# Wood-burning fireplace insert

**Who and why**
- For homeowners with an open masonry fireplace that smokes and wastes wood. They want a closed, glass-fronted wood stove that slides into it, with a fan that sends warm air into the room.

**Must fit**
- Smallest opening: 737 mm wide, 625 mm high, 528 mm deep from the masonry's face. The hearth is raised, and its front edge must be covered too.
- Chimney liner: 6 in (152.4 mm), on the centreline, 142 ± 3 mm from the rear.
- Hearths up to 5 mm low at the back.
- Outside-air adapter at the side: 142 x 50 mm, screws at 157 x 45 mm.
- Mains: 120 V, detachable cord.

**Use**
- Burns 450 mm logs, split up to 180 mm thick.
- Clear view of the fire, at least 450 x 180 mm.
- Heat adjustable from about 5 to 10 kW; the setting must stay put.
- Fan off, on, or starting by itself when the stove is warm.
- Door closes with under 80 N and opens clear of the fire. When open, it survives a 100 N push at its edge.
- No bare hand on hot controls.
- Fan can be replaced without pulling the insert out of the fireplace.

**Limits**
- Mass up to 200 kg, with loose contents removable for carrying.
- US emission rules for cordwood room heaters; UL 1482.

**Business**
- 1,500 a year. Middle of the market: cost matters, but not above durability.
- The maker is a general stove works with machining, pressing, sheet-metal, welding, enamelling and painting, and the usual suppliers of castings, refractories, glass, seals and electrics.

---

## What the opening leaves

The hole in the masonry sets nearly everything. A 450 mm log needs room to be placed at an angle, so I make the chamber 531 mm wide between bricks. Standard 32 mm firebrick, its clearance and 5 mm steel walls bring the firebox to 608 mm. A sheet jacket 684 mm wide leaves 37 mm beside the firebox for combustion air. The levelling nuts outside the jacket make the overall width 718 mm.

The flue is fixed at 142 mm from the rear. I use a 154 mm collar for the liner, over a 141 mm throat whose ledge carries the liner's end.

## Where the fan goes

The fan's scrolls are 96 mm across. Beside the firebox there is only (737 - 608) / 2 = 64.5 mm, so they do not fit. Behind it they would push the rear wall at least 96 mm forward, but the throat's rear edge is only 142 - 70.5 = 71.5 mm from the back. The flue would fall partly outside the firebox.

That leaves the space underneath. A bay 111 mm high, between base and firebox floor, takes a bought twin-wheel blower of 90 W. It blows through two ports in the wall, up the back and forward through a duct 22 mm high and 552 mm wide over the firebox. Painted guides wall this duct off from the sides.

## Keeping the fan out of the fire's air

The simple layout lets the fire breathe from the fan's bay. The louver has about 13,250 mm² of slots. At an estimated 0.055 m³/s the air moves at 4.2 m/s, and ½ x 1.2 x 4.2² is about 11 Pa of suction. That is comparable with a chimney's draft, so the fire would change whenever the fan started.

Combustion air therefore comes from the side gaps. On the right it enters a sheet casing round the damper, rises into a hollow sill, warms in two corner posts and leaves over the glass as a downward sheet. This feeds the fire and keeps soot off the pane.

The damper is a plate swinging 13° each way under a port. It opens about 1,450 mm² at high burn and leaves one 10 mm hole, 79 mm², at low. A wave washer presses it with about 250 N. With friction of 0.25 on two faces at 7 mm radius, the tab 150 mm away needs about 6 N, so it stays where it is put.

## Burning the smoke

Unregulated secondary air enters through both sides, crosses under the floor and rises to channels round the chamber. Four 25 mm stainless tubes span these channels, each with thirty 4 mm jets. The jets total 1,508 mm²; the floor port feeding them has about 1,775 mm², so the jets remain the narrowest point.

The tubes also carry a 506 x 318 x 32 mm ceramic-fibre baffle, which sends the smoke forward past the jets before it reaches the flue. Each tube locks at its left end by a bayonet notch wedging on a 3 mm key, so it can be changed through the door.

## A door that seals and comes off

The frame is 3 mm steel with a 514 x 241 mm window. The mouth behind it is 508 x 211 mm. A 4 mm glass-ceramic pane covers the whole front on glass-fibre tape. Its two retainers have slotted holes, so they can be reset when the tape settles.

A 23 mm rope is squeezed to 19 mm, or 17%, against the firebox. A plain hook sliding on a ramp would suffer friction. With an estimated rope pull of 620 N, 0.4 x 620 x 28 / 165 adds about 42 N to an estimated 60 N at the lever's foot, and breaks the 80 N limit. A ball bearing rolls up the ramp instead and passes a crest, after which the rope holds the lever shut.

The door lifts off two upright pins. Each hinge has a 26 mm tail that meets the firebox's side at 92°. A 100 N push 624 mm from the pins puts 100 x 624 / 26 = 2,400 N on the tails. Shared evenly, each pin sees about 1,250 N; I allow 1,500 N, as one tail may still take more than the other. It acts 4 mm above the lug: 1,500 x 4 / 48.4 mm³ = 124 MPa. Mild steel yields at 235 MPa. The hinge is weaker than the pin: counting only its 4 mm plate, it sees 1,500 x 26 / 197 mm³ = 198 MPa at the pin hole and 1,500 x 16 / 114 mm³ = 210 MPa at the tail's root.

A loose stainless handle hooks over the latch lever, and its nose pushes the damper tab.

## Steel, sheet and 1,500 a year

This volume doesn't repay press tools or patterns, so nearly every made piece is laser-cut, and bent where its shape needs it. Firebox plates are 5 mm S235 with a 10 mm top. Tabs and slots locate them for MIG welding, and the body is then stove-painted. Bend radii equal the sheet thickness on most pieces.

The cool jacket is 1 mm galvanised sheet. Sheet guides and casing touching the firebox are painted, since zinc would peel there. Tubes, brick retainers, latch lever and locking plate are stainless. Hinge pins and two brass bushes are turned from bar.

Bricks, baffle, glass, seals, blower, electrics and fasteners are bought. The 22 bricks lie loose or stand behind screwed retainers.

## Mains beside a stove

The hot-condition inlet hangs in a box on the jacket, behind a heat shield and in the incoming air. A three-position switch gives manual, off and automatic. Automatic runs through a disc thermostat that closes at 43 °C. The blower's leads lie in a loop, so it can come right out before they are unplugged.

## Order of assembly

1. Lock the tubes between their channels. Weld floor, ducts, front, posts and sill to the wall, then the top, base and hinge lugs. Paint.
2. Fit thermostat, blower, damper, casing and switch, and wire them.
3. Lay floor bricks, strips and wall bricks. Add retainers, baffle and air deflector.
4. Fit back panel, jacket, mains box and cord.
5. Screw on the louver. Glaze and hang the door, file its hinge tails until both bear, then set the locking plate through the jacket's hatch.
6. Lay the cord in the surround's notch and bolt on the surround.

## Check against the brief

- **Width and height:** met. 718 mm against 737, and 618 mm over the flue brackets; about 623 mm with the back raised 5 mm, against 625.
- **Depth:** met. The strips hold the surround 2 mm before the jacket, so the body reaches 525 + 2 = 527 mm behind the surround's back, against 528, which leaves 1 mm for tolerances; the drawings must keep jacket and strips together within it. Strips 3 mm wider would make it 530 mm and hold the surround 2 mm off the masonry in the smallest opening. The louver's front stays 1 mm behind the surround, whose lower rail overlaps it.
- **Covering the opening and hearth edge:** met. The 762 x 680 mm surround overlaps by 12.5 mm each side and 15 mm above, and hangs 40 mm below the hearth. Only the cord's notch leaves a small gap.
- **Liner:** met, 154 mm bore for the 152.4 mm liner, at 142 mm against 142 ± 3.
- **Levelling:** met, 8 mm of usable screw travel for 5 mm.
- **Outside air:** met; either side takes the adapter, with a 142 x 50 mm knockout and screw holes at 157 x 45 mm. The left side feeds only secondary air, and the front gaps stay open to the room.
- **Mains and cord:** 120 V and a detachable cord, met. The cord has to pass between masonry and surround. Squeezed there, it would hold the surround off by its thickness of 6 mm, and its insulation could fail. The surround's left edge therefore has a notch 24 mm deep and 12 mm high, with its rim rounded by 1 mm. It reaches 24 - 12.5 = 11.5 mm past the masonry's edge, so the cord runs out freely. The inlet's 120 °C limit is to be tested.
- **Logs and view:** met, through the 508 x 211 mm mouth; logs and view each need 450 x 180 mm.
- **Heat of 5 to 10 kW:** to be tested. The setting is held by friction, also to be tested hot.
- **Fan modes:** met; the switch gives on and off, and its third position starts the fan at 43 °C.
- **Closing force:** to be tested; about 60 N, resting on an assumed rope stiffness.
- **Door opening:** met, 92°. The open door reaches under 30 mm in from its pins, and the mouth begins 309 - 254 = 55 mm in.
- **100 N push:** to be tested. It relies on both tails bearing; one alone would yield at about 70 N by the plate's figures above, so the frame must twist and bring the second tail to bear before that. When the door is hung, the tail that touches first is therefore filed back until both bear together.
- **Hot controls:** met for latch and damper with the loose handle, which must be kept off the door. The fan switch's temperature is to be tested.
- **Fan replacement:** met. The door is opened, louver and casing come off, the damper is set to low, and two wing nuts free the blower.
- **Mass:** met at a declared 172 kg against 200; about 137 kg with bricks and baffle out.
- **Emissions and UL 1482:** to be tested.
- **Volume:** suits these processes. **Cost:** not costed; parts and labour have to be priced before release. **Durability:** not shown; repeated firing must show how tubes, baffle and firebox top scale and warp.

The firing test must also watch the wall grommet, estimated at 170 °C with the fan off, and the rope's 315 °C cement. The pane's upright edges are bare for the all-glass front, and a knock could chip them. That stays open: they need a knock test, and steel edge trims if they fail it.

design.py (build123d, millimetres) builds the pieces and their assembly, and ends with product, the parts list, where each made piece names the folder of its shop programs. Its other words: bodies: what moves as one, the first standing still; joins: how the copies of a body hold; joints: a tree, each at 0 in the pose drawn; after: joints that move first; holds_by: the pair that keeps a setting, or hand, or load; flexible: thin and springy; stops: copies that meet at the end of a range; cables: drawn only; order: each copy with the way it comes from, and how far; show: about six seconds of the product at work; stands: false if it is held, hung or bolted down; mounted: what a wall, door or bench holds; comes_out: pulls right out; beside: lies by the product; yearly: how many are made in a year; spec: the ratings, loads, sizes and flows of such a product. Part 1 of 2:

FILE: design.py
"""Wood-burning fireplace insert: a brick-lined, welded firebox in an air jacket, with a glazed door and a blower."""
from math import cos, radians, sin, tan

from build123d import *


UP, DOWN, LEFT, RIGHT, OUT, IN = (0, 0, 1), (0, 0, -1), (-1, 0, 0), (1, 0, 0), (0, -1, 0), (0, 1, 0)
SIDES = (-1, 1)
CUT = Mode.SUBTRACT
SKIN, LIGHT, SHEET, STOUT, HEAVY, PLATE = 1, 1.5, 2, 3, 4, 5  # thicknesses
CLEAR, PILOT = 5.5, 3.8  # holes for M5 and ST4.8 screws
M6_CLEAR, WASHER_T, THRUST_T = 6.6, 1.6, 2
NUT_HOLE = 7  # takes the collar of a DIN 929 M5 weld nut
WAVE_D, WAVE_T, WAVE_FREE, WAVE_SET = 18, 0.8, 2, 0.5  # DIN 137 A 10; pressed by WAVE_SET it gives about 250 N

# Jacket: y runs back from its front edge, z up from the hearth
JACKET_X, DEPTH, HEIGHT, HEEL_R = 342, 525, 600, 30
LINING_X, LINING_Z = JACKET_X - SKIN, HEIGHT - SKIN
SCREW_YS, SCREW_EDGE, FLANGE = (34, 173, 316, 473), 10, 22
TOP_SCREWS, BASE_SCREWS = ([(y, z) for y in SCREW_YS] for z in (HEIGHT - SCREW_EDGE, SCREW_EDGE))
BACK_SCREWS = [(514, 66 + 161 * i) for i in range(4)]
FLUE_Y, FLUE_D, FLUE_BORE, FLUE_TOP, THROAT = 383, 160, 154, 609, 141  # takes a 6 in (152.4) liner
TOP_HOLES = [(s * 286, 81 + 178 * i) for s in SIDES for i in range(3)] + [(-111, FLUE_Y), (111, FLUE_Y), (0, 239), (0, 75)]
BRACKET_ANGLES, BRACKET_R, BRACKET_SCREW = (-126, -90, -54), 81, 30
KNOCKOUT_AT, KNOCKOUT, ADAPTER_HOLES = (302, 70), (142, 50), (157, 45)
COVER_AT, COVER, COVER_SCREWS, HATCH = (40, 325), (98, 132), [(11, -60), (11, 60)], (18, 82.5, 100)
CORD_Y, CORD_Z, CORD_D = 27, 50, 22  # way out for the detachable cord
LEVEL_X, LEVEL_Y, LEVEL_Z, LEVEL_RUN = LINING_X + 9, 440, 6, 14  # the first 8 mm of the screws' run level the body
GUIDE_W, GUIDE_Y, GUIDE_END = 65, (SCREW_YS[0] + SCREW_YS[-1]) / 2, SCREW_YS[-1] + 8

# Surround
SURROUND, RAIL, SURROUND_Y = (762, 680), 45, -2
REVEAL_X = SURROUND[0] / 2 - RAIL
CORD_NOTCH = 24, 12  # lets the cord out past the masonry's edge, which the surround overlaps by 12.5
HEARTH = (SURROUND[1] - HEIGHT) / 2  # the fireplace is raised, so that the surround can hang below it
STRIP_W, STRIP_ZS, STRIP_BOLT_Y, STRIP_BOLT_ZS = 47, (28, 570), 33, (166, 470)
TOP_STRIP_W = 26

# Firebox
BOX_X, FRONT, BACK, FLOOR, ROOF, ROOF_T = 304, 28, 494, 118, 577, 10
INNER_X, INNER_FRONT, INNER_BACK = BOX_X - PLATE, FRONT + PLATE, BACK - PLATE
SOFFIT, CEILING = FLOOR - PLATE, ROOF - ROOF_T
MOUTH_W, SILL_Z, LIP_Z, LINTEL_Z, BAY = 508, 207, 418, 454, (476, 108)
TAB_W, TAB_PLAY, SEAM = 40, 0.4, 0.5  # tabs set the plates in their slots, which are welded shut
FRONT_TAB_X, REAR_TAB_X, TOP_TAB_YS, CHANNEL_TAB_X, CHANNEL_TAB_W = 268, 230, (120, 400), 17, 14
POST_Y, DUCT_Y, POST_PORTS, DEFLECTOR_SCREWS = 93, 87, 350, [(x, 556) for x in (-200, 0, 200)]
PILOT_BOX = 60, 32, 58
SIDE_W, CHANNEL_W, CHANNEL_H, CHANNEL_Z, RISER_W, RISER_DEPTH = 43, 39, 90, 386, 76, 32
WEB_X, WEB_Y = INNER_X - SIDE_W, INNER_BACK - CHANNEL_W
TUBE_D, TUBE_WALL, TUBE_L, TUBE_PITCH, TUBE_SLOPE, TUBE_AT = 25, 1.2, 526, 83, 2, (173, 442)
TUBES = [(TUBE_AT[0] + i * TUBE_PITCH * cos(radians(TUBE_SLOPE)), TUBE_AT[1] - i * TUBE_PITCH * sin(radians(TUBE_SLOPE))) for i in range(4)]
JET_D, JET_PITCH, JETS = 4, 17, 30
NOTCH_W, NOTCH_X, NOTCH_RUN, NOTCH_TAPER, TUBE_TWIST = 5, -WEB_X - STOUT / 2, 7.2, (4.4, 2.7), 30  # bayonet; it wedges on the 3 mm key
NOTCH_Y = -(TUBE_D - TUBE_WALL) / 2 * sin(radians(TUBE_TWIST / 2))
BAFFLE, BAFFLE_NOSE = (506, 318, 32), 44
BRICK_L, BRICK_W, BRICK_T, BRICK_GAP = 229, 114, 32, 0.5
BACK_BRICK_W, NARROW_W, SHORT_L = 108, 50, 102
BED, ROW = FLOOR + BRICK_T, BRICK_W + BRICK_GAP
ROW_YS = [POST_Y + BRICK_GAP + BRICK_W / 2 + i * ROW for i in range(3)]
NARROW_Y = POST_Y + BRICK_GAP + 3 * ROW + NARROW_W / 2
FLOOR_BRICK_X, SIDE_BRICK_X = (BRICK_W + BRICK_L) / 2 + BRICK_GAP, INNER_X - 1.5 - BRICK_T / 2
BACK_BRICK_X, BACK_BRICK_Y = 96, INNER_BACK - 1 - BRICK_T / 2
RETAINER_X, RETAINER_SCREW, SKIRT = 150, 17, 28

# Combustion air comes from the gaps beside the firebox, walled off from the blower's bay
CASING_X, CASING_Y, CASING_Z, CASING_SCREWS = 90, 190, 45, [(76, y) for y in (60, 160)]
CASING_PORT_Y, CASING_PORT = 120, (120, 60)
INTAKE_Y, INTAKE_Z, INTAKE_PORT_AT, INTAKE_PORT = 420, 58, (447, 86), (48, 44)

# Door
GLASS, GLASS_T, GLASS_Y, DOOR_Z, DOOR_H, LIP_H = (630, 470), 4, -1, 340, 480, 21
WINDOW, WINDOW_Z = (514, 241), 328
GLASS_GAP, TAPE_T, TAPE_LAP, GASKET_W, GASKET_T = 3, 4, 11, 10, 4.5  # tape and gasket are squeezed to the gap
DOOR_EDGE, DOOR_SCREW_Y, DOOR_SCREW_XS = 24, 18, (-270, -90, 90, 270)
FRAME_Y = GLASS_Y + GLASS_T + GLASS_GAP
FRAME_BACK, FRAME_H = FRAME_Y + STOUT, DOOR_H - 2 * SHEET
ROPE, ROPE_R, ROPE_W, ROPE_T, RIM_H = (542, 306), 24, 20, 23, 14  # centre line, and the round rope as it fills its groove
HINGE_X, HINGE_Y, HINGE_ZS, HINGE_STUDS, HINGE_TAIL, DOOR_SWING = -309, 18, (123, 527), [(24, 21), (46, 21)], 26, 92
PIN_HOLE, PIN_L, PIN_CHAMFER, COLLAR_D, COLLAR_T, LUG_W = 8, 9, 1, 12, 2, 17
PIN_D, SPIGOT_D = PIN_HOLE - 0.2, PIN_HOLE - 0.1

# Latch: y and z from the lever's pivot
PIVOT_Y, PIVOT_Z, LEVER_X, LEVER_SWING = 21, 325, 323, 40
ROLLER_ARM, ROLLER_D, ROLLER_W, PAST_CENTRE, STOP_ARM, STOP_D, PAD_T = 36, 16, 5, 8, 40, 8, 12
DAMPER_GAP, LATCH_GAP = WAVE_FREE - WAVE_SET, WAVE_FREE - WAVE_SET + WAVE_T  # for one wave washer, and for two nested
SUPPORT_X, SUPPORT_L, SUPPORT_STUD_X, SUPPORT_STUD_ZS = LEVER_X - LATCH_GAP - THRUST_T, 450, 299, (-195, -65, 65, 195)
KEEPER_X, KEEPER_BOLTS, KEEPER_SLOT = BOX_X + PAD_T, [(65, 0), (91, 0)], (11, 6.4)  # slots in line: their sides keep the plate from turning
BUSH_D, LATCH_BORE, DAMPER_BORE, BUSH_FLANGE_D, BUSH_FLANGE_T = 10, 5.3, 4.3, 20, 2
LATCH_SLEEVE, DAMPER_SLEEVE = THRUST_T + LATCH_GAP + PLATE, SHEET + DAMPER_GAP

# Louver
LOUVER_X, LOUVER_Y, LOUVER_ZS, RECESS_ZS, RECESS_LIP = 319, -1, (3, 92), (21, 62), 18
GRILLE_Y, GRILLE_SCREWS = FRONT - LIGHT, [(s * 248, z) for s in SIDES for z in (29, 54)]
SLOT_W, SLOT_Z, SLOT_XS = 7, 13, [13.5 * (i - 17.5) for i in range(36)]
BADGE, BADGE_AT = (38, 22), (283, 44)

DAMPER_AT, DAMPER_SWING, PORT_ARM, PORT, HANDLE_Z, HANDLE_W = (148.5, 160), 13, 101, (36, 42), 52, 12

# Blower and wiring
BLOWER_Y, BLOWER_Z, SCROLL_R, SCROLL_X, SCROLL_W, OUTLET_H = 368, 55, 48, 100, 110, 38
OUTLET_Z, BLOWER_TABS = BLOWER_Z - SCROLL_R + OUTLET_H / 2, (-12, 0, 12)  # live, neutral, earth
BLOWER_STUDS, PLATE_STUDS = [(s * 25, BLOWER_Y - 57) for s in SIDES], [(s * 165, 206) for s in SIDES]
FOOT_Z, HOOD_Y, HOOD_TOP, LEAD_Z, GROMMET_D = SHEET + LIGHT, BLOWER_Y - 45, 96, 70, 13
EAR_X, EAR_Y, EAR_Z = -120, PLATE_STUDS[0][1] - 30, 22
LOOP_X, LOOP_Y, LOOP_Z, LOOP_R = 40, 122, SHEET + 2, 22  # the turn of the leads' service loop
SWITCH_X, SWITCH_Z, SWITCH_CUT, FUSE_Z, FUSE_D = SLOT_XS[2], 41, (14, 28), 78, 12.7
THERMOSTAT_AT, THERMOSTAT_PITCH = (-172, 60), 24  # under the sill's air duct, where no coals lie
JUNCTION_Y, JUNCTION_Z, JUNCTION, JUNCTION_FOOT = 99, 54, (28, 70, 56), 16
JUNCTION_SCREWS = [(JUNCTION_Y + s * 20, JUNCTION_Z + JUNCTION[2] / 2 + 9) for s in SIDES]
INLET_X, INLET_CUT, INLET_PITCH = 13 - LINING_X, (20, 27.5), 40  # IEC 60320 C16
INLET_Y, JUNCTION_BACK = (JUNCTION_Y + s * JUNCTION[1] / 2 for s in SIDES)
CORD_WAY, MAINS_AT = (-0.6, -0.8, 0), (-400, -120, -HEARTH)
SHIELD, SHIELD_GAP, WIRE_WAY, EARTH_AT = (106, 96), 5, (165, 32), (165, 56)


def folded(plane, t, *corners, r=None):
    """Section of sheet t thick that lies left of a line through the corners; inside radius r, or t."""
    lefts = [(Vector(b) - Vector(a)).normalized().rotate(Axis.Z, 90) for a, b in zip(corners, corners[1:])]
    back = [Vector(c) + (a + b) * t / (1 + a.dot(b)) for c, a, b in zip(corners, lefts[:1] + lefts, lefts + lefts[-1:])]
    with BuildSketch(plane) as section:
        Polygon(*corners, *back[::-1], align=None)
        for i in range(1, len(lefts)):
            inner, outer = (back[i], corners[i]) if lefts[i - 1].cross(lefts[i]).Z > 0 else (corners[i], back[i])
            fillet(section.vertices().sort_by_distance(inner)[0], r or t)
            fillet(section.vertices().sort_by_distance(outer)[0], (r or t) + t)
    return section.sketch


def facing(way, *point):
    """A place whose z axis points that way."""
    return Plane(point, z_dir=way).location


# Firebox


def make_firebox_wall():
    with BuildPart() as wall:
        plan = (BOX_X, INNER_FRONT), (BOX_X, BACK), (-BOX_X, BACK), (-BOX_X, INNER_FRONT)
        extrude(folded(Plane.XY.offset(SHEET), PLATE, *plan), ROOF - SHEET, UP)
        with BuildSketch(Plane.YZ):  # both sides
            with Locations(INTAKE_PORT_AT):  # secondary air
                RectangleRounded(*INTAKE_PORT, 5)
            with Locations([(y, ROOF) for y in TOP_TAB_YS]):
                Rectangle(TAB_W + TAB_PLAY, 2 * ROOF_T)
        extrude(amount=BOX_X, both=True, mode=CUT)
        with BuildSketch(Plane.YZ), Locations((CASING_PORT_Y, CASING_Z)):  # primary air
            RectangleRounded(*CASING_PORT, 3, align=(Align.CENTER, Align.MIN))
        extrude(amount=BOX_X, mode=CUT)
        with BuildSketch(Plane.XZ.offset(-BACK)):
            with Locations((0, OUTLET_Z)), GridLocations(2 * SCROLL_X, 0, 2, 1):  # blower outlets
                RectangleRounded(SCROLL_W - 4, OUTLET_H - 4, 3)
            with Locations((0, FLOOR - PLATE / 2)), GridLocations(2 * REAR_TAB_X, 0, 2, 1):
                Rectangle(TAB_W + TAB_PLAY, PLATE + TAB_PLAY)
            with Locations((0, CHANNEL_Z + CHANNEL_H / 2)), GridLocations(2 * (WEB_X + CHANNEL_TAB_X), CHANNEL_H - STOUT, 2, 2):
                Rectangle(CHANNEL_TAB_W + TAB_PLAY, STOUT + 1.5 * TAB_PLAY)
        extrude(amount=PLATE, mode=CUT)
        with BuildSketch(Plane.YZ.offset(-BOX_X)):
            with Locations(WIRE_WAY):
                Circle(GROMMET_D / 2)
            with Locations(EARTH_AT):
                Circle(2)
        extrude(amount=PLATE, mode=CUT)
    return wall.part


def make_firebox_front():
    with BuildPart() as front:
        with BuildSketch(Plane.XZ):
            with Locations((0, SHEET)):
                Rectangle(2 * BOX_X, ROOF - SHEET, align=(Align.CENTER, Align.MIN))
            with Locations((0, SILL_Z - HEAVY)):
                Rectangle(MOUTH_W, LINTEL_Z - SILL_Z + HEAVY, align=(Align.CENTER, Align.MIN), mode=CUT)
            RectangleRounded(BAY[0], 2 * BAY[1], 5, mode=CUT)
            with Locations((0, FLOOR - PLATE / 2)), GridLocations(2 * FRONT_TAB_X, 0, 2, 1):
                Rectangle(TAB_W + TAB_PLAY, PLATE + TAB_PLAY, mode=CUT)
            with Locations([(HINGE_X, z - PLATE / 2) for z in HINGE_ZS]):  # the lugs' seats
                Rectangle(LUG_W, PLATE + TAB_PLAY, mode=CUT)
            with Locations(GRILLE_SCREWS):
                Circle(2.5, mode=CUT)
            with Locations(DEFLECTOR_SCREWS):
                Circle(CLEAR / 2, mode=CUT)
        extrude(amount=-PLATE)
    return front.part


def deck():
    """Outline of floor and top, inside the walls."""
    with BuildSketch() as outline:
        with Locations((0, INNER_FRONT)):
            Rectangle(2 * (INNER_X - SEAM), INNER_BACK - INNER_FRONT, align=(Align.CENTER, Align.MIN))
        fillet(outline.vertices().group_by(Axis.Y)[-1], PLATE)
    return outline.sketch


def make_firebox_floor():
    with BuildPart() as floor:
        with BuildSketch():
            add(deck())
            with Locations([(s * x, y) for s in SIDES for x, y in ((FRONT_TAB_X, INNER_FRONT), (REAR_TAB_X, INNER_BACK))]):
                Rectangle(TAB_W, 2 * PLATE)
            with Locations(CASING_SCREWS):
                Circle(2.5, mode=CUT)
            with Locations(DAMPER_AT):
                Circle(2, mode=CUT)
                with PolarLocations(PORT_ARM, 1, DAMPER_SWING - 90):  # primary air
                    RectangleRounded(*PORT, 5, mode=CUT)
            with Locations((0, INNER_BACK)):  # secondary air
                RectangleRounded(RISER_W - 10, 2 * RISER_DEPTH - 10, 4, mode=CUT)
            with Locations(THERMOSTAT_AT), GridLocations(0, THERMOSTAT_PITCH, 1, 2):
                Circle(1.5, mode=CUT)
        extrude(amount=PLATE)
    return floor.part


def make_firebox_top():
    with BuildPart() as top:
        with BuildSketch():
            add(deck())
            with Locations([(0, y) for y in TOP_TAB_YS]):
                Rectangle(2 * BOX_X, TAB_W)
            with Locations((0, FLUE_Y)):
                Circle(THROAT / 2, mode=CUT)  # the ledge carries the liner
                Rectangle(10, FLUE_BORE / 2 - 1, align=(Align.CENTER, Align.MIN), mode=CUT)
        extrude(amount=ROOF_T)
    return top.part


def make_flue_collar():
    return make_ring(FLUE_D, FLUE_BORE, FLUE_TOP - ROOF)


def make_baffle_stop():
    """Holds the baffle down on the front tube, and its toe stands before the baffle's nose; tilted, the board passes under."""
    nose, heel = TUBE_AT[0] - BAFFLE_NOSE - 3, TUBE_AT[1] + TUBE_D / 2 + BAFFLE[2] + 3.5 - CEILING
    toe = heel - 13
    with BuildPart() as stop:
        with BuildSketch(Plane.YZ) as outline:
            Polygon((nose - 16, 0), (nose - 16, toe), (nose, toe), (nose, heel), (TUBE_AT[0], heel), (233, -36), (233, 0), align=None)
            fillet(outline.vertices().filter_by(lambda v: v.Y < 0 and v.X != nose), 5)
        extrude(amount=PLATE / 2, both=True)
    return stop.part


def make_air_post():
    """Closes a front corner into a duct from the sill to the deflector."""
    depth = POST_Y - INNER_FRONT
    with BuildPart() as post:
        extrude(folded(Plane.XY, STOUT, (INNER_X - MOUTH_W / 2, depth), (0, depth), (0, 0)), (CEILING - FLOOR) / 2, both=True)
        with BuildSketch(Plane.YZ), Locations((24, 0)), GridLocations(0, POST_PORTS, 1, 2):
            RectangleRounded(32, 40, 4)
        extrude(amount=STOUT, mode=CUT)
    return post.part


def make_sill():
    with BuildPart() as sill:
        section = (DUCT_Y, FLOOR), (DUCT_Y, SILL_Z - 21), (INNER_FRONT + 3, SILL_Z), (12, SILL_Z)
        extrude(folded(Plane.YZ, HEAVY, *section), MOUTH_W / 2, both=True)
        with Locations(facing(IN, 0, DUCT_Y, FLOOR + 22)):  # pilot air
            Hole(5)
    return sill.part


def make_pilot_housing():
    width, depth, height = PILOT_BOX
    with BuildPart() as housing:
        extrude(folded(Plane.XY, SHEET, (width / 2, 0), (width / 2, depth), (-width / 2, depth), (-width / 2, 0)), height, UP)
        with Locations(Plane.XZ), Locations((0, 42)), GridLocations(14, 0, 3, 1):
            Hole(2)
    return housing.part


def make_pilot_lid():
    with BuildPart() as lid:
        with BuildSketch() as outline:
            Rectangle(*PILOT_BOX[:2], align=(Align.CENTER, Align.MIN))
            fillet(outline.vertices().group_by(Axis.Y)[-1], 2 * SHEET)
        extrude(amount=SHEET)
    return lid.part


def make_deflector():
    """Leaves a slot under the lintel, from which the air washes the glass; unscrews to let the baffle pass."""
    face = INNER_FRONT + STOUT
    with BuildPart() as deflector:
        section = (17, LIP_Z), (DUCT_Y, 510), (DUCT_Y, 540), (face, 540), (face, CEILING - 2)
        extrude(folded(Plane.YZ, STOUT, *section), MOUTH_W / 2 - 0.5, both=True)
        with Locations(Plane.XZ), Locations(DEFLECTOR_SCREWS):
            Hole(NUT_HOLE / 2)
    return deflector.part


def make_side_channel(side):
    """Carries secondary air to the tubes; the left one has bayonet keys, the right one room to tilt a tube out."""
    with BuildPart() as channel:
        section = [(side * SIDE_W, CHANNEL_H), (0, CHANNEL_H), (0, 0), (side * SIDE_W, 0)][::side]
        extrude(folded(Plane.XZ.offset(-POST_Y), STOUT, *section), INNER_BACK - POST_Y, IN)
        chamfer(channel.edges().filter_by(Axis.Z).group_by(Axis.Y)[-1].sort_by(Axis.X, reverse=side > 0)[:2], 3.5)
        with BuildSketch(Plane.YZ):
            with Locations([(y, z - CHANNEL_Z) for y, z in TUBES]):
                Circle(TUBE_D / 2 + 0.5 + side * 0.25)
                if side < 0:
                    with Locations((-TUBE_D / 2, 0)):
                        Rectangle(6, 4, mode=CUT)
            with Locations((INNER_BACK, CHANNEL_H / 2)):  # from the rear channel
                RectangleRounded(2 * CHANNEL_W - 12, 56, 4)
        extrude(amount=side * STOUT, mode=CUT)
        with Locations([(side * CHANNEL_TAB_X, INNER_BACK, z) for z in (0, CHANNEL_H - STOUT)]):
            Box(CHANNEL_TAB_W, PLATE, STOUT, align=(Align.CENTER, Align.MIN, Align.MIN))
        with Locations(facing(RIGHT, 0, TUBES[1][0], RETAINER_SCREW)):
            Hole(NUT_HOLE / 2)
    return channel.part


def make_left_channel():
    return make_side_channel(-1)


def make_right_channel():
    return make_side_channel(1)


def make_rear_channel():
    with BuildPart() as channel:
        extrude(folded(Plane.YZ, STOUT, (CHANNEL_W, CHANNEL_H), (0, CHANNEL_H), (0, 0), (CHANNEL_W, 0)), WEB_X, both=True)
        with BuildSketch(), Locations((0, CHANNEL_W)):  # from the riser
            RectangleRounded(RISER_W - 10, 2 * RISER_DEPTH - 10, 4)
        extrude(amount=STOUT, mode=CUT)
        with Locations(Plane.XZ), Locations([(s * RETAINER_X, RETAINER_SCREW) for s in SIDES]):
            Hole(NUT_HOLE / 2)
    return channel.part


def make_riser():
    half = RISER_W / 2
    with BuildPart() as riser:
        extrude(folded(Plane.XY, STOUT, (-half, 0), (-half, -RISER_DEPTH), (half, -RISER_DEPTH), (half, 0)), CHANNEL_Z - FLOOR, UP)
    return riser.part


def make_rear_intake():
    """Runs under the riser from side to side, over the blower's outlets."""
    with BuildPart() as intake:
        extrude(folded(Plane.YZ, SHEET, (INTAKE_Y, SOFFIT), (INTAKE_Y, INTAKE_Z), (INNER_BACK, INTAKE_Z)), INNER_X - SEAM, both=True)
        fillet(intake.edges().filter_by(Axis.Z).group_by(Axis.Y)[-1], PLATE)
    return intake.part

def make_intake_casing():
    """Encloses the damper; the grille closes its front, and its tongue lies in the wall's port."""
    bottom, edge, end = CASING_Z + LIGHT, INNER_X - SEAM, CASING_Y - SHEET
    with BuildPart() as casing:
        section = (edge, bottom), (CASING_X, bottom), (CASING_X, SOFFIT), (CASING_X - 24, SOFFIT)
        extrude(folded(Plane.XZ.offset(-FRONT - SEAM), LIGHT, *section), end - FRONT - SEAM, IN)
        rear = (CASING_Y, SOFFIT - SEAM), (CASING_Y, bottom), (end - 10, bottom)
        extrude(folded(Plane.YZ.offset(edge), LIGHT, *rear), edge - CASING_X - SHEET, LEFT)
        with Locations((INNER_X, CASING_PORT_Y, CASING_Z + LIGHT / 2)):
            Box(2 * PLATE, CASING_PORT[0] - 8, LIGHT)
        with BuildSketch(Plane.XZ):  # round the firebox's front
            Rectangle(2 * BOX_X, 2 * FLOOR)
            Rectangle(BAY[0] - 2 * SEAM, 2 * (BAY[1] - SEAM), mode=CUT)
        extrude(amount=-INNER_FRONT - SEAM, mode=CUT)
        with Locations([(x, y, SOFFIT) for x, y in CASING_SCREWS]):
            Hole(M6_CLEAR / 2)
    return casing.part

def make_air_tube():
    """Pliers turn it until the key wedges in the notch's tapered leg."""
    wide, narrow = (w / 2 for w in NOTCH_TAPER)
    low = NOTCH_Y - NOTCH_W / 2
    with BuildPart() as tube:
        with BuildSketch(Plane.YZ):
            Circle(TUBE_D / 2)
            Circle(TUBE_D / 2 - TUBE_WALL, mode=CUT)
        extrude(amount=TUBE_L / 2, both=True)
        with BuildSketch(Plane.XY.shift_origin((NOTCH_X, 0, 0))) as notch:
            Polygon((-wide, low), (wide, low), (narrow, NOTCH_RUN), (-narrow, NOTCH_RUN), align=None)
            fillet(notch.vertices().sort_by(Axis.X)[-1], 1.3)
            with Locations((0, NOTCH_RUN)):
                Circle(narrow)
            with Locations((0, NOTCH_Y)):
                Rectangle(10, NOTCH_W, align=(Align.MAX, Align.CENTER))
        with BuildSketch(), GridLocations(JET_PITCH, 0, JETS, 1):
            Circle(JET_D / 2)
        extrude(amount=TUBE_D, mode=CUT)
    return tube.part


def make_brick_retainer(width, notches=()):
    """Screwed to a channel; its skirt keeps the wall bricks from falling in."""
    with BuildPart() as retainer:
        extrude(folded(Plane.YZ, SKIN, (0, -SKIRT), (0, CHANNEL_H), (12, CHANNEL_H)), width / 2, both=True)
        fillet(retainer.edges().filter_by(Axis.Y).group_by(Axis.Z)[0], 10)
        for x in notches:
            with BuildSketch(Plane.XZ), Locations((x, CHANNEL_H)):
                SlotOverall(116, TUBE_D + 9, 90)
            extrude(amount=CHANNEL_W, both=True, mode=CUT)
        with Locations(facing(OUT, 0, 0, RETAINER_SCREW)):
            Hole(CLEAR / 2)
    return retainer.part


def make_side_retainer():
    return make_brick_retainer(250, (-TUBE_PITCH, 0, TUBE_PITCH))


def make_rear_retainer():
    return make_brick_retainer(BRICK_W)


def make_floor_strip():
    """Its leg stands behind the floor bricks; its shelf carries the wall bricks, and its lip keeps their feet."""
    leg, root, lip, top = -9, -35, 8, BRICK_T + LIGHT
    with BuildPart() as strip:
        extrude(folded(Plane.XZ, LIGHT, (leg, 0), (leg, top), (root, top), (root - lip, top + lip)), 190, both=True)
        with Locations((root + LIGHT, 0, top)), GridLocations(0, 380, 1, 2):  # clear of the back bricks
            Box(2 * lip, 92, 3 * lip, align=(Align.MAX, Align.CENTER, Align.CENTER), mode=CUT)
    return strip.part


def make_base():
    with BuildPart() as base:
        extrude(folded(Plane.XZ, SHEET, (-LINING_X, FLANGE), (-LINING_X, 0), (LINING_X, 0), (LINING_X, FLANGE)), BACK, IN)
        with Locations(Plane.YZ), Locations(BASE_SCREWS):
            Hole(PILOT / 2)
        with Locations(PLATE_STUDS):
            Hole(3)
    return base.part


def make_gusset():
    """Carries a levelling nut's load into the firebox's side."""
    span = LINING_X - SHEET - BOX_X
    with BuildPart() as gusset:
        with BuildSketch(Plane.XZ):
            Polygon((0, 0), (span - 3, 0), (span, 3), (span, FLANGE - SHEET), (6, 60), (0, 60), align=None)
        extrude(amount=STOUT / 2, both=True)
    return gusset.part


def make_rear_guide():
    """Walls the duct up the back, so that the blown air goes over the top and can't return along the sides."""
    nose, rear, top = GUIDE_END + 1, DEPTH - SKIN - 1, LINING_Z - SKIN - 1
    with BuildPart() as guide:
        with BuildSketch(Plane.YZ) as outline:
            Polygon((BACK, SHEET), (rear, SHEET), (rear, top), (nose, top), (nose, ROOF), (BACK, ROOF), align=None)
            fillet(outline.vertices().sort_by_distance((rear, SHEET))[0], HEEL_R - SHEET)
        extrude(amount=STOUT / 2, both=True)
    return guide.part


def make_damper():
    half, bend, foot = 23.5, -124, HANDLE_Z - SOFFIT
    with BuildPart() as damper:
        extrude(folded(Plane.YZ, SHEET, (14, 0), (bend, 0), (bend, foot + SHEET), (-152, foot + SHEET)), half, both=True)
        with BuildSketch(Plane.XZ) as taper:
            Polygon((-half, 0), (-half, -15), (-HANDLE_W / 2, foot + 15), (-HANDLE_W / 2, foot), (0, foot), (0, 0), align=None)
            mirror(about=Plane.YZ)
        extrude(amount=160, both=True, mode=Mode.INTERSECT)
        fillet(damper.edges().filter_by(Axis.Z).group_by(Axis.Y)[0], 5)
        Hole(BUSH_D / 2 + 0.15)
        with Locations((0, -PORT_ARM)):  # minimum burn
            Hole(5)
    return damper.part


def make_bush(sleeve, bore):
    """Screwed down tight; its sleeve leaves the wave washer its set gap."""
    with BuildPart() as bush:
        with BuildSketch(Plane.XZ):
            Rectangle(BUSH_D / 2, sleeve, align=Align.MIN)
            with Locations((0, sleeve)):
                Rectangle(BUSH_FLANGE_D / 2, BUSH_FLANGE_T, align=Align.MIN)
        revolve()
        Hole(bore / 2)
    return bush.part


def make_damper_bush():
    return make_bush(DAMPER_SLEEVE, DAMPER_BORE)


def make_latch_bush():
    return make_bush(LATCH_SLEEVE, LATCH_BORE)


# Door and latch


def make_door_frame():
    top = FRAME_H / 2
    with BuildPart() as frame:
        extrude(folded(Plane.YZ, STOUT, (DOOR_EDGE, top), (FRAME_Y, top), (FRAME_Y, -top), (DOOR_EDGE, -top)), GLASS[0] / 2, both=True)
        with BuildSketch(Plane.XZ.offset(-FRAME_BACK)), Locations((0, WINDOW_Z - DOOR_Z)):
            Rectangle(*WINDOW)
        extrude(amount=STOUT, mode=CUT)
        with Locations([(x, DOOR_SCREW_Y) for x in DOOR_SCREW_XS]):
            Hole(2)
    return frame.part


def make_band(beside, width, depth):
    """A band that follows the rope's centre line, so far outside it."""
    with BuildPart() as band:
        with BuildSketch(Plane.XZ):
            for grow, mode in (beside + width / 2, Mode.ADD), (beside - width / 2, CUT):
                RectangleRounded(ROPE[0] + 2 * grow, ROPE[1] + 2 * grow, ROPE_R + grow, mode=mode)
        extrude(amount=-depth)
    return band.part


def make_inner_rim():
    return make_band(-(ROPE_W + STOUT) / 2, STOUT, RIM_H)


def make_outer_rim():
    return make_band((ROPE_W + STOUT) / 2, STOUT, RIM_H)


def make_glass_retainer():
    """Slotted: it is pressed home on the tapes and then screwed tight, and can be set again when they settle."""
    face, end = GLASS_Y - GLASS_GAP - SHEET, GLASS[0] / 2 + GLASS_GAP + SHEET
    with BuildPart() as retainer:
        extrude(folded(Plane.YZ, SHEET, (DOOR_EDGE, 0), (face, 0), (face, -LIP_H)), end - 2 * SHEET, both=True)
        ears = (end, -14), (end, 0), (-end, 0), (-end, -14)  # they stop the pane sideways
        extrude(folded(Plane.XZ.offset(-GLASS_Y), SHEET, *ears), 12, IN)
        with BuildSketch(), Locations([(x, DOOR_SCREW_Y) for x in DOOR_SCREW_XS]):
            SlotOverall(7.5, 4.5, 90)
        extrude(amount=-SHEET, mode=CUT)
    return retainer.part


def hinge_blank():
    """Slotted, to set the door square; its tail meets the firebox's side and stops the open door."""
    back = FRAME_BACK - HINGE_Y
    stop = (-BOX_X - HINGE_X + HINGE_TAIL * cos(radians(DOOR_SWING))) / sin(radians(DOOR_SWING))
    with BuildPart() as blank:
        extrude(folded(Plane.YZ.offset(-HINGE_TAIL), HEAVY, (back, 32), (back, 0), (-back, 0)), HINGE_TAIL + 56, RIGHT)
        with BuildSketch():
            Polygon((-HINGE_TAIL, stop), (-10, stop), (-3, -back), (-HINGE_TAIL, -back), align=None)
        extrude(amount=HEAVY, mode=CUT)
        with BuildSketch(Plane.XZ), Locations(HINGE_STUDS):
            SlotOverall(11, 8)
        extrude(amount=-back, mode=CUT)
    return blank.part


def make_hinge():
    with BuildPart() as hinge:
        add(hinge_blank())
        Hole(PIN_HOLE / 2)
    return hinge.part


def make_hinge_pin():
    """Its spigot is welded into the lug, and the hinge turns on its collar."""
    with BuildPart() as pin:
        with BuildSketch(Plane.XZ):
            Rectangle(PIN_D / 2, PIN_L, align=(Align.MIN, Align.MAX))
            Rectangle(COLLAR_D / 2, COLLAR_T, align=Align.MIN)
            Rectangle(SPIGOT_D / 2, COLLAR_T + PLATE, align=Align.MIN)
        revolve()
        chamfer(pin.edges().sort_by(Axis.Z)[0], PIN_CHAMFER)
    return pin.part


def make_hinge_lug():
    with BuildPart() as lug:
        with BuildSketch():
            Circle(LUG_W / 2)
            Rectangle(LUG_W, 55, align=(Align.CENTER, Align.MIN))
            with Locations((-BOX_X - HINGE_X, INNER_FRONT - HINGE_Y)):
                Rectangle(LUG_W, 55, align=Align.MIN, mode=CUT)
            Circle(PIN_HOLE / 2, mode=CUT)
        extrude(amount=-PLATE)
    return lug.part


def make_handle_support():
    foot = FRAME_BACK + WASHER_T - PIVOT_Y
    with BuildPart() as support:
        extrude(folded(Plane.XY.offset(DOOR_Z - PIVOT_Z), STOUT, (SUPPORT_STUD_X - SUPPORT_X - 10, foot), (0, foot), (0, 8)), SUPPORT_L / 2, both=True)
        with Locations(Plane.XZ), Locations([(SUPPORT_STUD_X - SUPPORT_X, DOOR_Z - PIVOT_Z + z) for z in SUPPORT_STUD_ZS]):
            Hole(M6_CLEAR / 2)
        with Locations(Plane.YZ):
            Hole(CLEAR / 2)
            with Locations((0, -STOP_ARM)):
                Hole(STOP_D / 2)
    return support.part


def make_latch_lever():
    """The cool handle's eye drops over the prong at its foot; the curved slot's ends meet the stop pin."""
    play = 0.2
    spare = play / radians(STOP_ARM)
    with BuildPart() as lever:
        with BuildSketch() as outline:
            Polygon((-11, 11), (-11, -170), (-17, -170), (-17, -141), (-23, -141), (-23, -225), (7, -225), (7, -70), (45, -28), (45, 11), align=None)
            fillet(outline.vertices(), 2.5)
            Circle(BUSH_D / 2 + 0.15, mode=CUT)
            with Locations((ROLLER_ARM, 0)):
                Circle(2.55, mode=CUT)
            SlotArc(CenterArc((0, 0), STOP_ARM, spare - 90, LEVER_SWING - 2 * spare, mode=Mode.PRIVATE), STOP_D + 2 * play, mode=CUT)
        extrude(amount=PLATE)
    return lever.part


def make_locking_plate():
    """A lead-in guides the roller under the tongue. It climbs a ramp, which draws the door in, and passes a crest: the rope then keeps it on the flat."""
    crest = Vector(ROLLER_ARM - ROLLER_D / 2, 0).rotate(Axis.Z, -PAST_CENTRE)
    end = KEEPER_BOLTS[1][0] + 13
    with BuildPart() as plate:
        with BuildSketch() as outline:
            Polygon((11, 28), (11, -8), (18, -12), crest, (crest.X, 10), (47, 10), (47, -12), (end, -12), (end, 28), align=None)
            fillet(outline.vertices().filter_by(lambda v: v.Y > 0 or v.X > 40), 4)
            with Locations(KEEPER_BOLTS):
                SlotOverall(*KEEPER_SLOT, mode=CUT)
        extrude(amount=PLATE)
    return plate.part


def make_latch_pad():
    with BuildPart() as pad:
        with BuildSketch():
            with Locations((Vector(KEEPER_BOLTS[0]) + KEEPER_BOLTS[1]) / 2):
                RectangleRounded(56, 44, 4)
            with Locations(KEEPER_BOLTS):
                Circle(3, mode=CUT)
        extrude(amount=PAD_T)
    return pad.part


def make_cool_handle():
    """Kept off the hot door. Its closed eye fits the lever's prong either way up; its nose also pushes the damper's tab."""
    with BuildPart() as handle:
        with BuildSketch() as outline:
            Polygon((0, 7), (0, -7), (70, -7), (190, -12), (190, 12), (70, 7), align=None)
            fillet(outline.vertices().group_by(Axis.X)[-1], 10)
            fillet(outline.vertices().group_by(Axis.X)[0], 5)
            with Locations((8.5, 0)):
                RectangleRounded(8, PLATE + 1, 1, mode=CUT)
            with Locations((178, 0)):
                Circle(4, mode=CUT)
        extrude(amount=PLATE)
    return handle.part


# Louver and surround


def make_louver():
    (low, high), depth = LOUVER_ZS, GRILLE_Y - LOUVER_Y
    with BuildPart() as louver:
        extrude(folded(Plane.YZ, LIGHT, (depth, high), (0, high), (0, low)), LOUVER_X - 4, both=True)
        extrude(folded(Plane.XY.offset(low + 4), LIGHT, (-LOUVER_X, depth), (-LOUVER_X, 0), (LOUVER_X, 0), (LOUVER_X, depth)), high - low - 8, UP)
        with Locations((0, 0, sum(RECESS_ZS) / 2)):
            Box(MOUTH_W, depth, RECESS_ZS[1] - RECESS_ZS[0] + 8, mode=CUT)
        for z, side in zip(RECESS_ZS, SIDES):  # lips of the recess
            extrude(folded(Plane.YZ, LIGHT, *[(0, z + 8 * side), (0, z), (RECESS_LIP, z)][::side]), MOUTH_W / 2 - 2, both=True)
    return louver.part


def make_grille():
    arm = DAMPER_AT[1] - GRILLE_Y
    travel = 2 * arm * tan(radians(DAMPER_SWING)) + HANDLE_W / cos(radians(DAMPER_SWING))  # the slot's ends stop the damper
    foot = (Align.CENTER, Align.MIN)
    with BuildPart() as grille:
        with BuildSketch(Plane.XZ):
            with Locations((0, LOUVER_ZS[0])):
                Rectangle(2 * LOUVER_X, LOUVER_ZS[1] - LOUVER_ZS[0], align=foot)
                Rectangle(580, BAY[1], align=foot)
            for x in SLOT_XS:
                height = 7 if abs(x - SWITCH_X) < 15 else CASING_Z - SLOT_Z - 2 if x > CASING_X - SLOT_W else 72
                with Locations((x, SLOT_Z)):
                    Rectangle(SLOT_W, height, align=foot, mode=CUT)
            with Locations((SWITCH_X, SWITCH_Z)):
                Rectangle(34, 35, mode=CUT)
            with Locations((DAMPER_AT[0], HANDLE_Z + SHEET / 2)):
                Rectangle(travel, 8, mode=CUT)
            with Locations(GRILLE_SCREWS):
                Circle(3, mode=CUT)
        extrude(amount=LIGHT)
    return grille.part


def make_badge():
    with BuildPart() as badge:
        with BuildSketch(Plane.XZ):
            Ellipse(BADGE[0] / 2, BADGE[1] / 2)
        extrude(amount=SKIN)
    return badge.part


def make_surround():
    with BuildPart() as surround:
        with BuildSketch(Plane.XZ):
            RectangleRounded(*SURROUND, 2)
            Rectangle(2 * REVEAL_X, SURROUND[1] - 2 * RAIL, mode=CUT)
            with Locations((-SURROUND[0] / 2, CORD_Z - HEIGHT / 2)):
                SlotOverall(2 * CORD_NOTCH[0], CORD_NOTCH[1], mode=CUT)
        extrude(amount=HEAVY)
        rim = surround.edges().filter_by(lambda e: 3 - SURROUND[0] / 2 < e.center().X < -REVEAL_X - 1).group_by(Axis.Y)
        fillet(rim[0] + rim[-1], 1)  # smooth for the cord, front and back
    return surround.part


def make_surround_strip():
    """Slides into the jacket, under the heads of two bolts."""
    edge = SURROUND_Y + STRIP_W
    with BuildPart() as strip:
        with BuildSketch(Plane.YZ):
            with Locations((SURROUND_Y, STRIP_ZS[0])):
                Rectangle(STRIP_W, STRIP_ZS[1] - STRIP_ZS[0], align=Align.MIN)
            for z in STRIP_BOLT_ZS:
                SlotCenterPoint((edge, z), (STRIP_BOLT_Y, z), CLEAR, mode=CUT)
            SlotCenterPoint((edge, CORD_Z), (18, CORD_Z), CORD_D + 7, mode=CUT)
        extrude(amount=SHEET / 2, both=True)
    return strip.part


def make_top_strip():
    """Slides under the jacket's top and carries the warm-air duct on to the surround."""
    with BuildPart() as strip:
        Box(2 * (LINING_X - STOUT), TOP_STRIP_W, SHEET, align=(Align.CENTER, Align.MIN, Align.MAX))
    return strip.part


# Jacket


def make_jacket():
    with BuildPart() as jacket:
        extrude(folded(Plane.XZ, SKIN, (JACKET_X, 0), (JACKET_X, HEIGHT), (-JACKET_X, HEIGHT), (-JACKET_X, 0), r=2), DEPTH, IN)
        fillet(jacket.edges().filter_by(Axis.X).group_by(Axis.Z)[0].group_by(Axis.Y)[-1], HEEL_R)
        with BuildSketch(Plane.YZ):  # both sides
            with Locations(KNOCKOUT_AT):  # a slit with two bridges
                Rectangle(*KNOCKOUT)
                Rectangle(KNOCKOUT[0] - 6, KNOCKOUT[1] - 6, mode=CUT)
                Rectangle(KNOCKOUT[0], 1.5, mode=CUT)
                with GridLocations(*ADAPTER_HOLES, 2, 2):
                    Circle(PILOT / 2)
            with Locations(TOP_SCREWS + BASE_SCREWS + BACK_SCREWS):
                Circle(CLEAR / 2)
            with Locations([(STRIP_BOLT_Y, z) for z in STRIP_BOLT_ZS]):
                Circle(3.2)
            with Locations((CORD_Y, CORD_Z)):
                Circle(CORD_D / 2)
                Rectangle(CORD_Y, 14, align=(Align.MAX, Align.CENTER))
            with Locations((LEVEL_Y, 0)):
                Rectangle(18, 2 * (LEVEL_Z + 14))  # with room for the nut's weld
        extrude(amount=JACKET_X, both=True, mode=CUT)
        with BuildSketch(Plane.YZ), Locations(COVER_AT):  # hatch to the locking plate
            with Locations((HATCH[0], 0)):
                Rectangle(HATCH[1] - HATCH[0], HATCH[2], align=(Align.MIN, Align.CENTER))
            with Locations(COVER_SCREWS):
                Circle(PILOT / 2)
        extrude(amount=JACKET_X, mode=CUT)
        with BuildSketch(Plane.YZ), Locations(JUNCTION_SCREWS):
            Circle(CLEAR / 2)
        extrude(amount=-JACKET_X, mode=CUT)
        with Locations(TOP_HOLES):
            Hole(2)
        with Locations((0, FLUE_Y)):
            Hole(BRACKET_R)
            with Locations([Rot(0, 0, a) * Pos(BRACKET_R + BRACKET_SCREW, 0) for a in BRACKET_ANGLES]):
                Hole(PILOT / 2)
    return jacket.part


def make_back_panel():
    with BuildPart() as panel:
        extrude(folded(Plane.YZ, SKIN, (BACK - DEPTH, 0), (0, 0), (0, LINING_Z - FLANGE), r=HEEL_R - SKIN), LINING_X - 3, both=True)
        extrude(folded(Plane.YZ, SKIN, (0, LINING_Z - FLANGE), (0, LINING_Z), (-FLANGE, LINING_Z)), LINING_X - 3, both=True)
        plan = (LINING_X, -FLANGE), (LINING_X, 0), (-LINING_X, 0), (-LINING_X, -FLANGE)
        extrude(folded(Plane.XY.offset(HEEL_R + 5), SKIN, *plan), LINING_Z - HEEL_R - 8, UP)
        with Locations(Plane.YZ), Locations([(y - DEPTH, z) for y, z in BACK_SCREWS]):
            Hole(PILOT / 2)
    return panel.part


def make_air_guide():
    """Stands on the firebox, carries the jacket's top and walls the duct under it; fits either side."""
    drop = ROOF - LINING_Z
    with BuildPart() as guide:
        extrude(folded(Plane.XZ, LIGHT, (0, drop), (0, 0), (-GUIDE_W, 0), (-GUIDE_W, drop)), GUIDE_END - GUIDE_Y, both=True)
        with BuildSketch(Plane.YZ), Locations([(s * (y - GUIDE_Y), z - LINING_Z) for y, z in TOP_SCREWS[:3] for s in SIDES]):
            Circle(PILOT / 2)
        extrude(amount=-LIGHT, mode=CUT)
    return guide.part


def make_access_cover():
    """Its tongue hooks behind the hatch's rear edge."""
    root = HATCH[1] - 2.5
    with BuildPart() as cover:
        with BuildSketch(Plane.YZ) as outline:
            Rectangle(*COVER, align=(Align.MIN, Align.CENTER))
            with Locations((root - 2, 0)):
                Rectangle(COVER[0], HATCH[2], align=(Align.MIN, Align.CENTER), mode=CUT)
            fillet(outline.vertices().filter_by(lambda v: v.X != root - 2), 3)
            with Locations(COVER_SCREWS):
                Circle(CLEAR / 2, mode=CUT)
        extrude(amount=SKIN)
        extrude(folded(Plane.XY, SKIN, (SKIN, root - 8), (SKIN, root), (SKIN - 7, root + 7)), HATCH[2] / 2 - 1.5, both=True)
    return cover.part


def make_flue_bracket():
    with BuildPart() as bracket:
        extrude(folded(Plane.XZ, SHEET, (0, 18), (0, 0), (BRACKET_SCREW + 10, 0)), 10, both=True)
        with Locations((BRACKET_SCREW, 0)):
            Hole(CLEAR / 2)
        with Locations(facing(RIGHT, 0, 0, 12.5)):  # for the liner's screw
            Hole(2)
    return bracket.part

# Blower and wiring


def make_blower_plate():
    """Slides back under two wing nuts; its ear holds the leads."""
    with BuildPart() as plate:
        extrude(folded(Plane.YZ, LIGHT, (EAR_Y, 16), (EAR_Y, 0), (BLOWER_Y + 42, 0)), PLATE_STUDS[1][0] + 15, both=True)
        with BuildSketch(Plane.XZ.offset(-EAR_Y)), Locations((EAR_X, EAR_Z - SHEET)):
            Circle(12)
        extrude(amount=-LIGHT)
        with Locations(facing(OUT, EAR_X, EAR_Y, EAR_Z - SHEET)):
            Hole(GROMMET_D / 2)
        with BuildSketch():
            with Locations(PLATE_STUDS):
                SlotCenterPoint((0, 10), (0, 0), M6_CLEAR)
                with Locations((0, 12)):
                    RectangleRounded(210, 210, 5, align=(Align.CENTER, Align.MIN))
            with Locations(BLOWER_STUDS):
                Circle(2)
        extrude(amount=LIGHT, mode=CUT)
    return plate.part


def make_blower_hood():
    foot, rear = FOOT_Z + SHEET, 2 * BLOWER_Y - HOOD_Y
    with BuildPart() as hood:
        extrude(folded(Plane.YZ, SKIN, (HOOD_Y - 20, foot), (HOOD_Y, foot), (HOOD_Y, HOOD_TOP), (rear, HOOD_TOP), (rear, 50)), 42, both=True)
        with BuildSketch(Plane.XZ.offset(-HOOD_Y)):
            with Locations((0, 36)), GridLocations(0, 8, 1, 5):
                SlotOverall(64, 4)
            with Locations((0, LEAD_Z)):
                Circle(GROMMET_D / 2)
        extrude(amount=SKIN, mode=CUT)
        with Locations(BLOWER_STUDS):
            Hole(2.25)
    return hood.part

def make_junction_box():
    """Hangs on the cool jacket, which closes it, and touches nothing of the firebox."""
    depth, half_y, half_z = JUNCTION[0], JUNCTION[1] / 2, JUNCTION[2] / 2
    with BuildPart() as box:
        section = (0, -half_z), (depth, -half_z), (depth, half_z), (SKIN, half_z), (SKIN, half_z + JUNCTION_FOOT)
        extrude(folded(Plane.XZ, SKIN, *section), half_y - 2.5, both=True)
        extrude(folded(Plane.XY, SKIN, (0, -half_y), (depth, -half_y), (depth, half_y), (0, half_y)), half_z - 2.5, both=True)
        with BuildSketch(Plane.XZ), Locations((INLET_X + LINING_X, 0)):
            Rectangle(*INLET_CUT)
            with GridLocations(0, INLET_PITCH, 1, 2):
                Circle(1.3)
        extrude(amount=half_y, mode=CUT)
        with Locations(facing(IN, INLET_X + LINING_X, half_y, 0)):
            Hole(GROMMET_D / 2, SKIN)
        with Locations(Plane.YZ), Locations([(y - JUNCTION_Y, z - JUNCTION_Z) for y, z in JUNCTION_SCREWS]):
            Hole(PILOT / 2)
    return box.part


def make_heat_shield():
    """Stands on the base between the firebox and the plug, inlet and box, in the stream of combustion air."""
    with BuildPart() as shield:
        with BuildSketch(Plane.YZ) as outline:
            Rectangle(*SHIELD, align=Align.MIN)
            fillet(outline.vertices().group_by(Axis.Y)[-1], 5)
        extrude(amount=-SHEET)
    return shield.part


def make_switch_bracket():
    with BuildPart() as bracket:
        with BuildSketch(Plane.XZ) as outline:
            with Locations((0, SHEET - SWITCH_Z)):
                Rectangle(44, FUSE_Z + 12, align=(Align.CENTER, Align.MIN))
            fillet(outline.vertices().group_by(Axis.Y)[-1], 5)
            Rectangle(*SWITCH_CUT, mode=CUT)
            with Locations((0, FUSE_Z - SWITCH_Z)):
                Circle(FUSE_D / 2, mode=CUT)
        extrude(amount=-SHEET)
    return bracket.part


# Bought parts


def make_block(*size):
    with BuildPart() as block:
        Box(*size)
    return block.part


def make_ring(outside, bore, height):
    with BuildPart() as ring:
        with BuildSketch():
            Circle(outside / 2)
            if bore:
                Circle(bore / 2, mode=CUT)
        extrude(amount=height)
    return ring.part


def make_screw(d, length, head, height):
    with BuildPart() as screw:
        add(make_ring(head, 0, height))
        fillet(screw.edges().sort_by(Axis.Z)[-1], height * 0.6)
        with BuildSketch(Plane.XY.offset(height)):
            RegularPolygon(d / 3, 6)
        extrude(amount=-height / 2, mode=CUT)
        Cylinder(d / 2, length, align=(Align.CENTER, Align.CENTER, Align.MAX))
    return screw.part


def make_hexagon(d, flats, height, shank=0):
    """A nut, or with a shank a bolt."""
    with BuildPart() as hexagon:
        with BuildSketch():
            RegularPolygon(flats / 2, 6, major_radius=False, rotation=30)
        extrude(amount=height)
        if shank:
            Cylinder(d / 2, shank, align=(Align.CENTER, Align.CENTER, Align.MAX))
        else:
            Hole(d / 2)
    return hexagon.part


def make_weld_nut():
    with BuildPart() as nut:
        add(make_hexagon(5, 10, 4))
        with Locations((0, 0, -0.7)):
            add(make_ring(NUT_HOLE - 0.1, 5.7, 0.7))
    return nut.part


def make_wave_washer():
    reach, camber = WAVE_D / 2 + 1, WAVE_FREE - WAVE_T
    drop = camber * ((2 * reach / WAVE_D) ** 2 - 1)
    with BuildPart() as washer:
        with BuildSketch(Plane.XZ):
            with BuildLine():
                under, over = (ThreePointArc((-reach, z - drop), (0, z + camber), (reach, z - drop)) for z in (0, WAVE_T))
                Line(under @ 0, over @ 0)
                Line(under @ 1, over @ 1)
            make_face()
        extrude(amount=reach, both=True)
        Cylinder(WAVE_D / 2, 4 * WAVE_FREE, mode=Mode.INTERSECT)
        Hole(5.25)
    return washer.part


def make_clinch_nut():
    with BuildPart() as nut:
        add(make_ring(8.7, 5, 2))
        with Locations((0, 0, -0.9)):
            add(make_ring(6.4, 5, 0.9))
    return nut.part


def make_grommet(hole, grip):
    with BuildPart() as grommet:
        add(make_ring(hole, hole - 4, grip))
        for z, lip in (-1.5, 2), (grip, 0.8):  # head and barb
            with Locations((0, 0, z)):
                add(make_ring(hole + 2 * lip, hole - 4, 1.5))
    return grommet.part


def make_weld_stud():
    with BuildPart() as stud:
        add(make_ring(6, 0, 16))
        add(make_ring(7.5, 0, 0.8))
    return stud.part


def make_levelling_screw():
    with BuildPart() as screw:
        Cylinder(6, 20, align=(Align.CENTER, Align.CENTER, Align.MAX))
        with BuildSketch():
            RegularPolygon(3, 6, major_radius=False)
        extrude(amount=-6, mode=CUT)
    return screw.part


def make_wing_nut():
    with BuildPart() as nut:
        Cone(6, 4.8, 7.8, align=(Align.CENTER, Align.CENTER, Align.MIN))
        with BuildSketch(Plane.YZ):
            Polygon((4, 3), (6, 3), (15, 13.8), (10, 15.6), (4, 7.8), align=None)
            mirror(about=Plane.YZ)
        extrude(amount=1.2, both=True)
        Hole(3)
    return nut.part


def make_roller():
    with BuildPart() as ring:
        add(make_ring(ROLLER_D, 8.5, ROLLER_W))
        with Locations((0, 0, 0), (0, 0, ROLLER_W)):
            Cylinder(6.5, 0.6, mode=CUT)
    return ring.part


def make_glass_gasket():
    """Runs close round the window, so that neither smoke nor ash gets between pane and frame."""
    with BuildPart() as gasket:
        with BuildSketch(Plane.XZ):
            Rectangle(*(size + 2 * (GASKET_W + 1) for size in WINDOW))
            offset(amount=-GASKET_W, mode=CUT)
        extrude(amount=GASKET_T)
    return gasket.part


def make_edge_tape():
    """Folded over the pane's edge and round its two corners; drawn unsqueezed."""
    hanging = (Align.CENTER, Align.CENTER, Align.MAX)
    with BuildPart() as tape:
        with Locations((0, 0, TAPE_T)):
            Box(GLASS[0] + 2 * TAPE_T, GLASS_T + 2 * TAPE_T, TAPE_LAP + TAPE_T, align=hanging)
        fillet(tape.edges().group_by(Axis.Z)[-1], GLASS_GAP)
        Box(GLASS[0], GLASS_T, TAPE_LAP, align=hanging, mode=CUT)
    return tape.part


def make_blower():
    """Two scrolls, the motor between them and its foot; the origin is on the shaft."""
    foot = FOOT_Z - BLOWER_Z
    with BuildPart() as blower:
        for wall, mode in (0, Mode.ADD), (1, CUT):
            with BuildSketch(Plane.YZ.offset(SCROLL_X)):
                Circle(SCROLL_R - wall)
                with Locations((0, wall - SCROLL_R)):
                    Rectangle(INNER_BACK - BLOWER_Y, OUTLET_H - 2 * wall, align=Align.MIN)
            extrude(amount=SCROLL_W / 2 - wall, both=True, mode=mode)
        with Locations(facing(RIGHT, SCROLL_X + SCROLL_W / 2, 0, 0)):  # inlet
            Cylinder(32, 4, mode=CUT)
        mirror(about=Plane.YZ)
        Cylinder(32, 2 * SCROLL_X - SCROLL_W, rotation=(0, 90, 0))
        with Locations((0, 0, foot)):
            Box(70, 30, 30, align=(Align.CENTER, Align.CENTER, Align.MIN))
            Box(80, 65, SHEET, align=(Align.CENTER, Align.MAX, Align.MIN))
        with Locations([(x, -28, LEAD_Z - BLOWER_Z) for x in BLOWER_TABS]):
            Box(0.8, 12, 6.3)
        with Locations([(x, y - BLOWER_Y) for x, y in BLOWER_STUDS]):
            Hole(2.25)
        with Locations(Plane.YZ):
            Hole(4.05)
    return blower.part


def make_blower_rotor():
    with BuildPart() as rotor:
        with BuildSketch(Plane.YZ.offset(SCROLL_X)), PolarLocations(35, 18):
            Rectangle(8, 1, -30)
        extrude(amount=SCROLL_W / 2 - 4, both=True)
        with Locations(facing(RIGHT, SCROLL_X - SCROLL_W / 2 + 4, 0, 0)):
            Cylinder(40, 2)
        mirror(about=Plane.YZ)
        Cylinder(4, 2 * SCROLL_X - SCROLL_W + 8, rotation=(0, 90, 0))
    return rotor.part


def make_switch():
    with BuildPart() as switch:
        Box(18, 2, 32, align=(Align.CENTER, Align.MAX, Align.CENTER))
        Box(SWITCH_CUT[0] - 0.2, 20, SWITCH_CUT[1] - 0.2, align=(Align.CENTER, Align.MIN, Align.CENTER))
        with Locations((0, SHEET + 1, 0)):  # barbs
            Box(8, 2, SWITCH_CUT[1] + 1)
        with Locations([(0, 24, z) for z in (-9, 0, 9)]):  # automatic, common, manual
            Box(6.3, 8, 0.8)
        Box(11.2, 12, 24, mode=CUT)
    return switch.part


def make_rocker():
    with BuildPart() as rocker:
        with BuildSketch(Plane.YZ):
            Polygon((2, -11), (2, 11), (-7, 10), (-5, 0), (-7, -10), align=None)
        extrude(amount=5.5, both=True)
    return rocker.part


def make_fuse_holder():
    with BuildPart() as holder:
        Cylinder(7.5, 4, align=(Align.CENTER, Align.CENTER, Align.MIN))
        Cylinder(FUSE_D / 2 - 0.1, 32, align=(Align.CENTER, Align.CENTER, Align.MAX))
        with Locations((0, 0, -SHEET - 1)):  # barbs
            Box(4, FUSE_D + 1, 2)
        with Locations([(s * 4, 0, -36) for s in SIDES]):
            Box(0.8, 4.8, 8)
    return holder.part


def make_thermostat():
    with BuildPart() as thermostat:
        with BuildSketch():
            SlotOverall(THERMOSTAT_PITCH + 10, 17, 90)
            with GridLocations(0, THERMOSTAT_PITCH, 1, 2):
                Circle(1.7, mode=CUT)
        extrude(amount=-0.8)
        Cylinder(8, 12, align=(Align.CENTER, Align.CENTER, Align.MAX))
        with Locations([(s * 5, 0, -16) for s in SIDES]):
            Box(0.8, 6.3, 8)
    return thermostat.part


def make_inlet():
    with BuildPart() as inlet:
        with BuildSketch(Plane.XZ):
            RectangleRounded(22, INLET_PITCH + 10, 8)
            with GridLocations(0, INLET_PITCH, 1, 2):
                Circle(1.9, mode=CUT)
        extrude(amount=3)
        Box(INLET_CUT[0] - 0.4, 16, INLET_CUT[1] - 0.4, align=(Align.CENTER, Align.MIN, Align.CENTER))
        Box(16.5, 28, 24.5, mode=CUT)
        add(inlet_pins())
    return inlet.part


def inlet_pins():
    with BuildPart() as pins, Locations((-2, 13, 7), (-2, 13, -7), (2, 13, 0)):  # live, neutral, earth
        Box(4, 22, 1.5)
    return pins.part
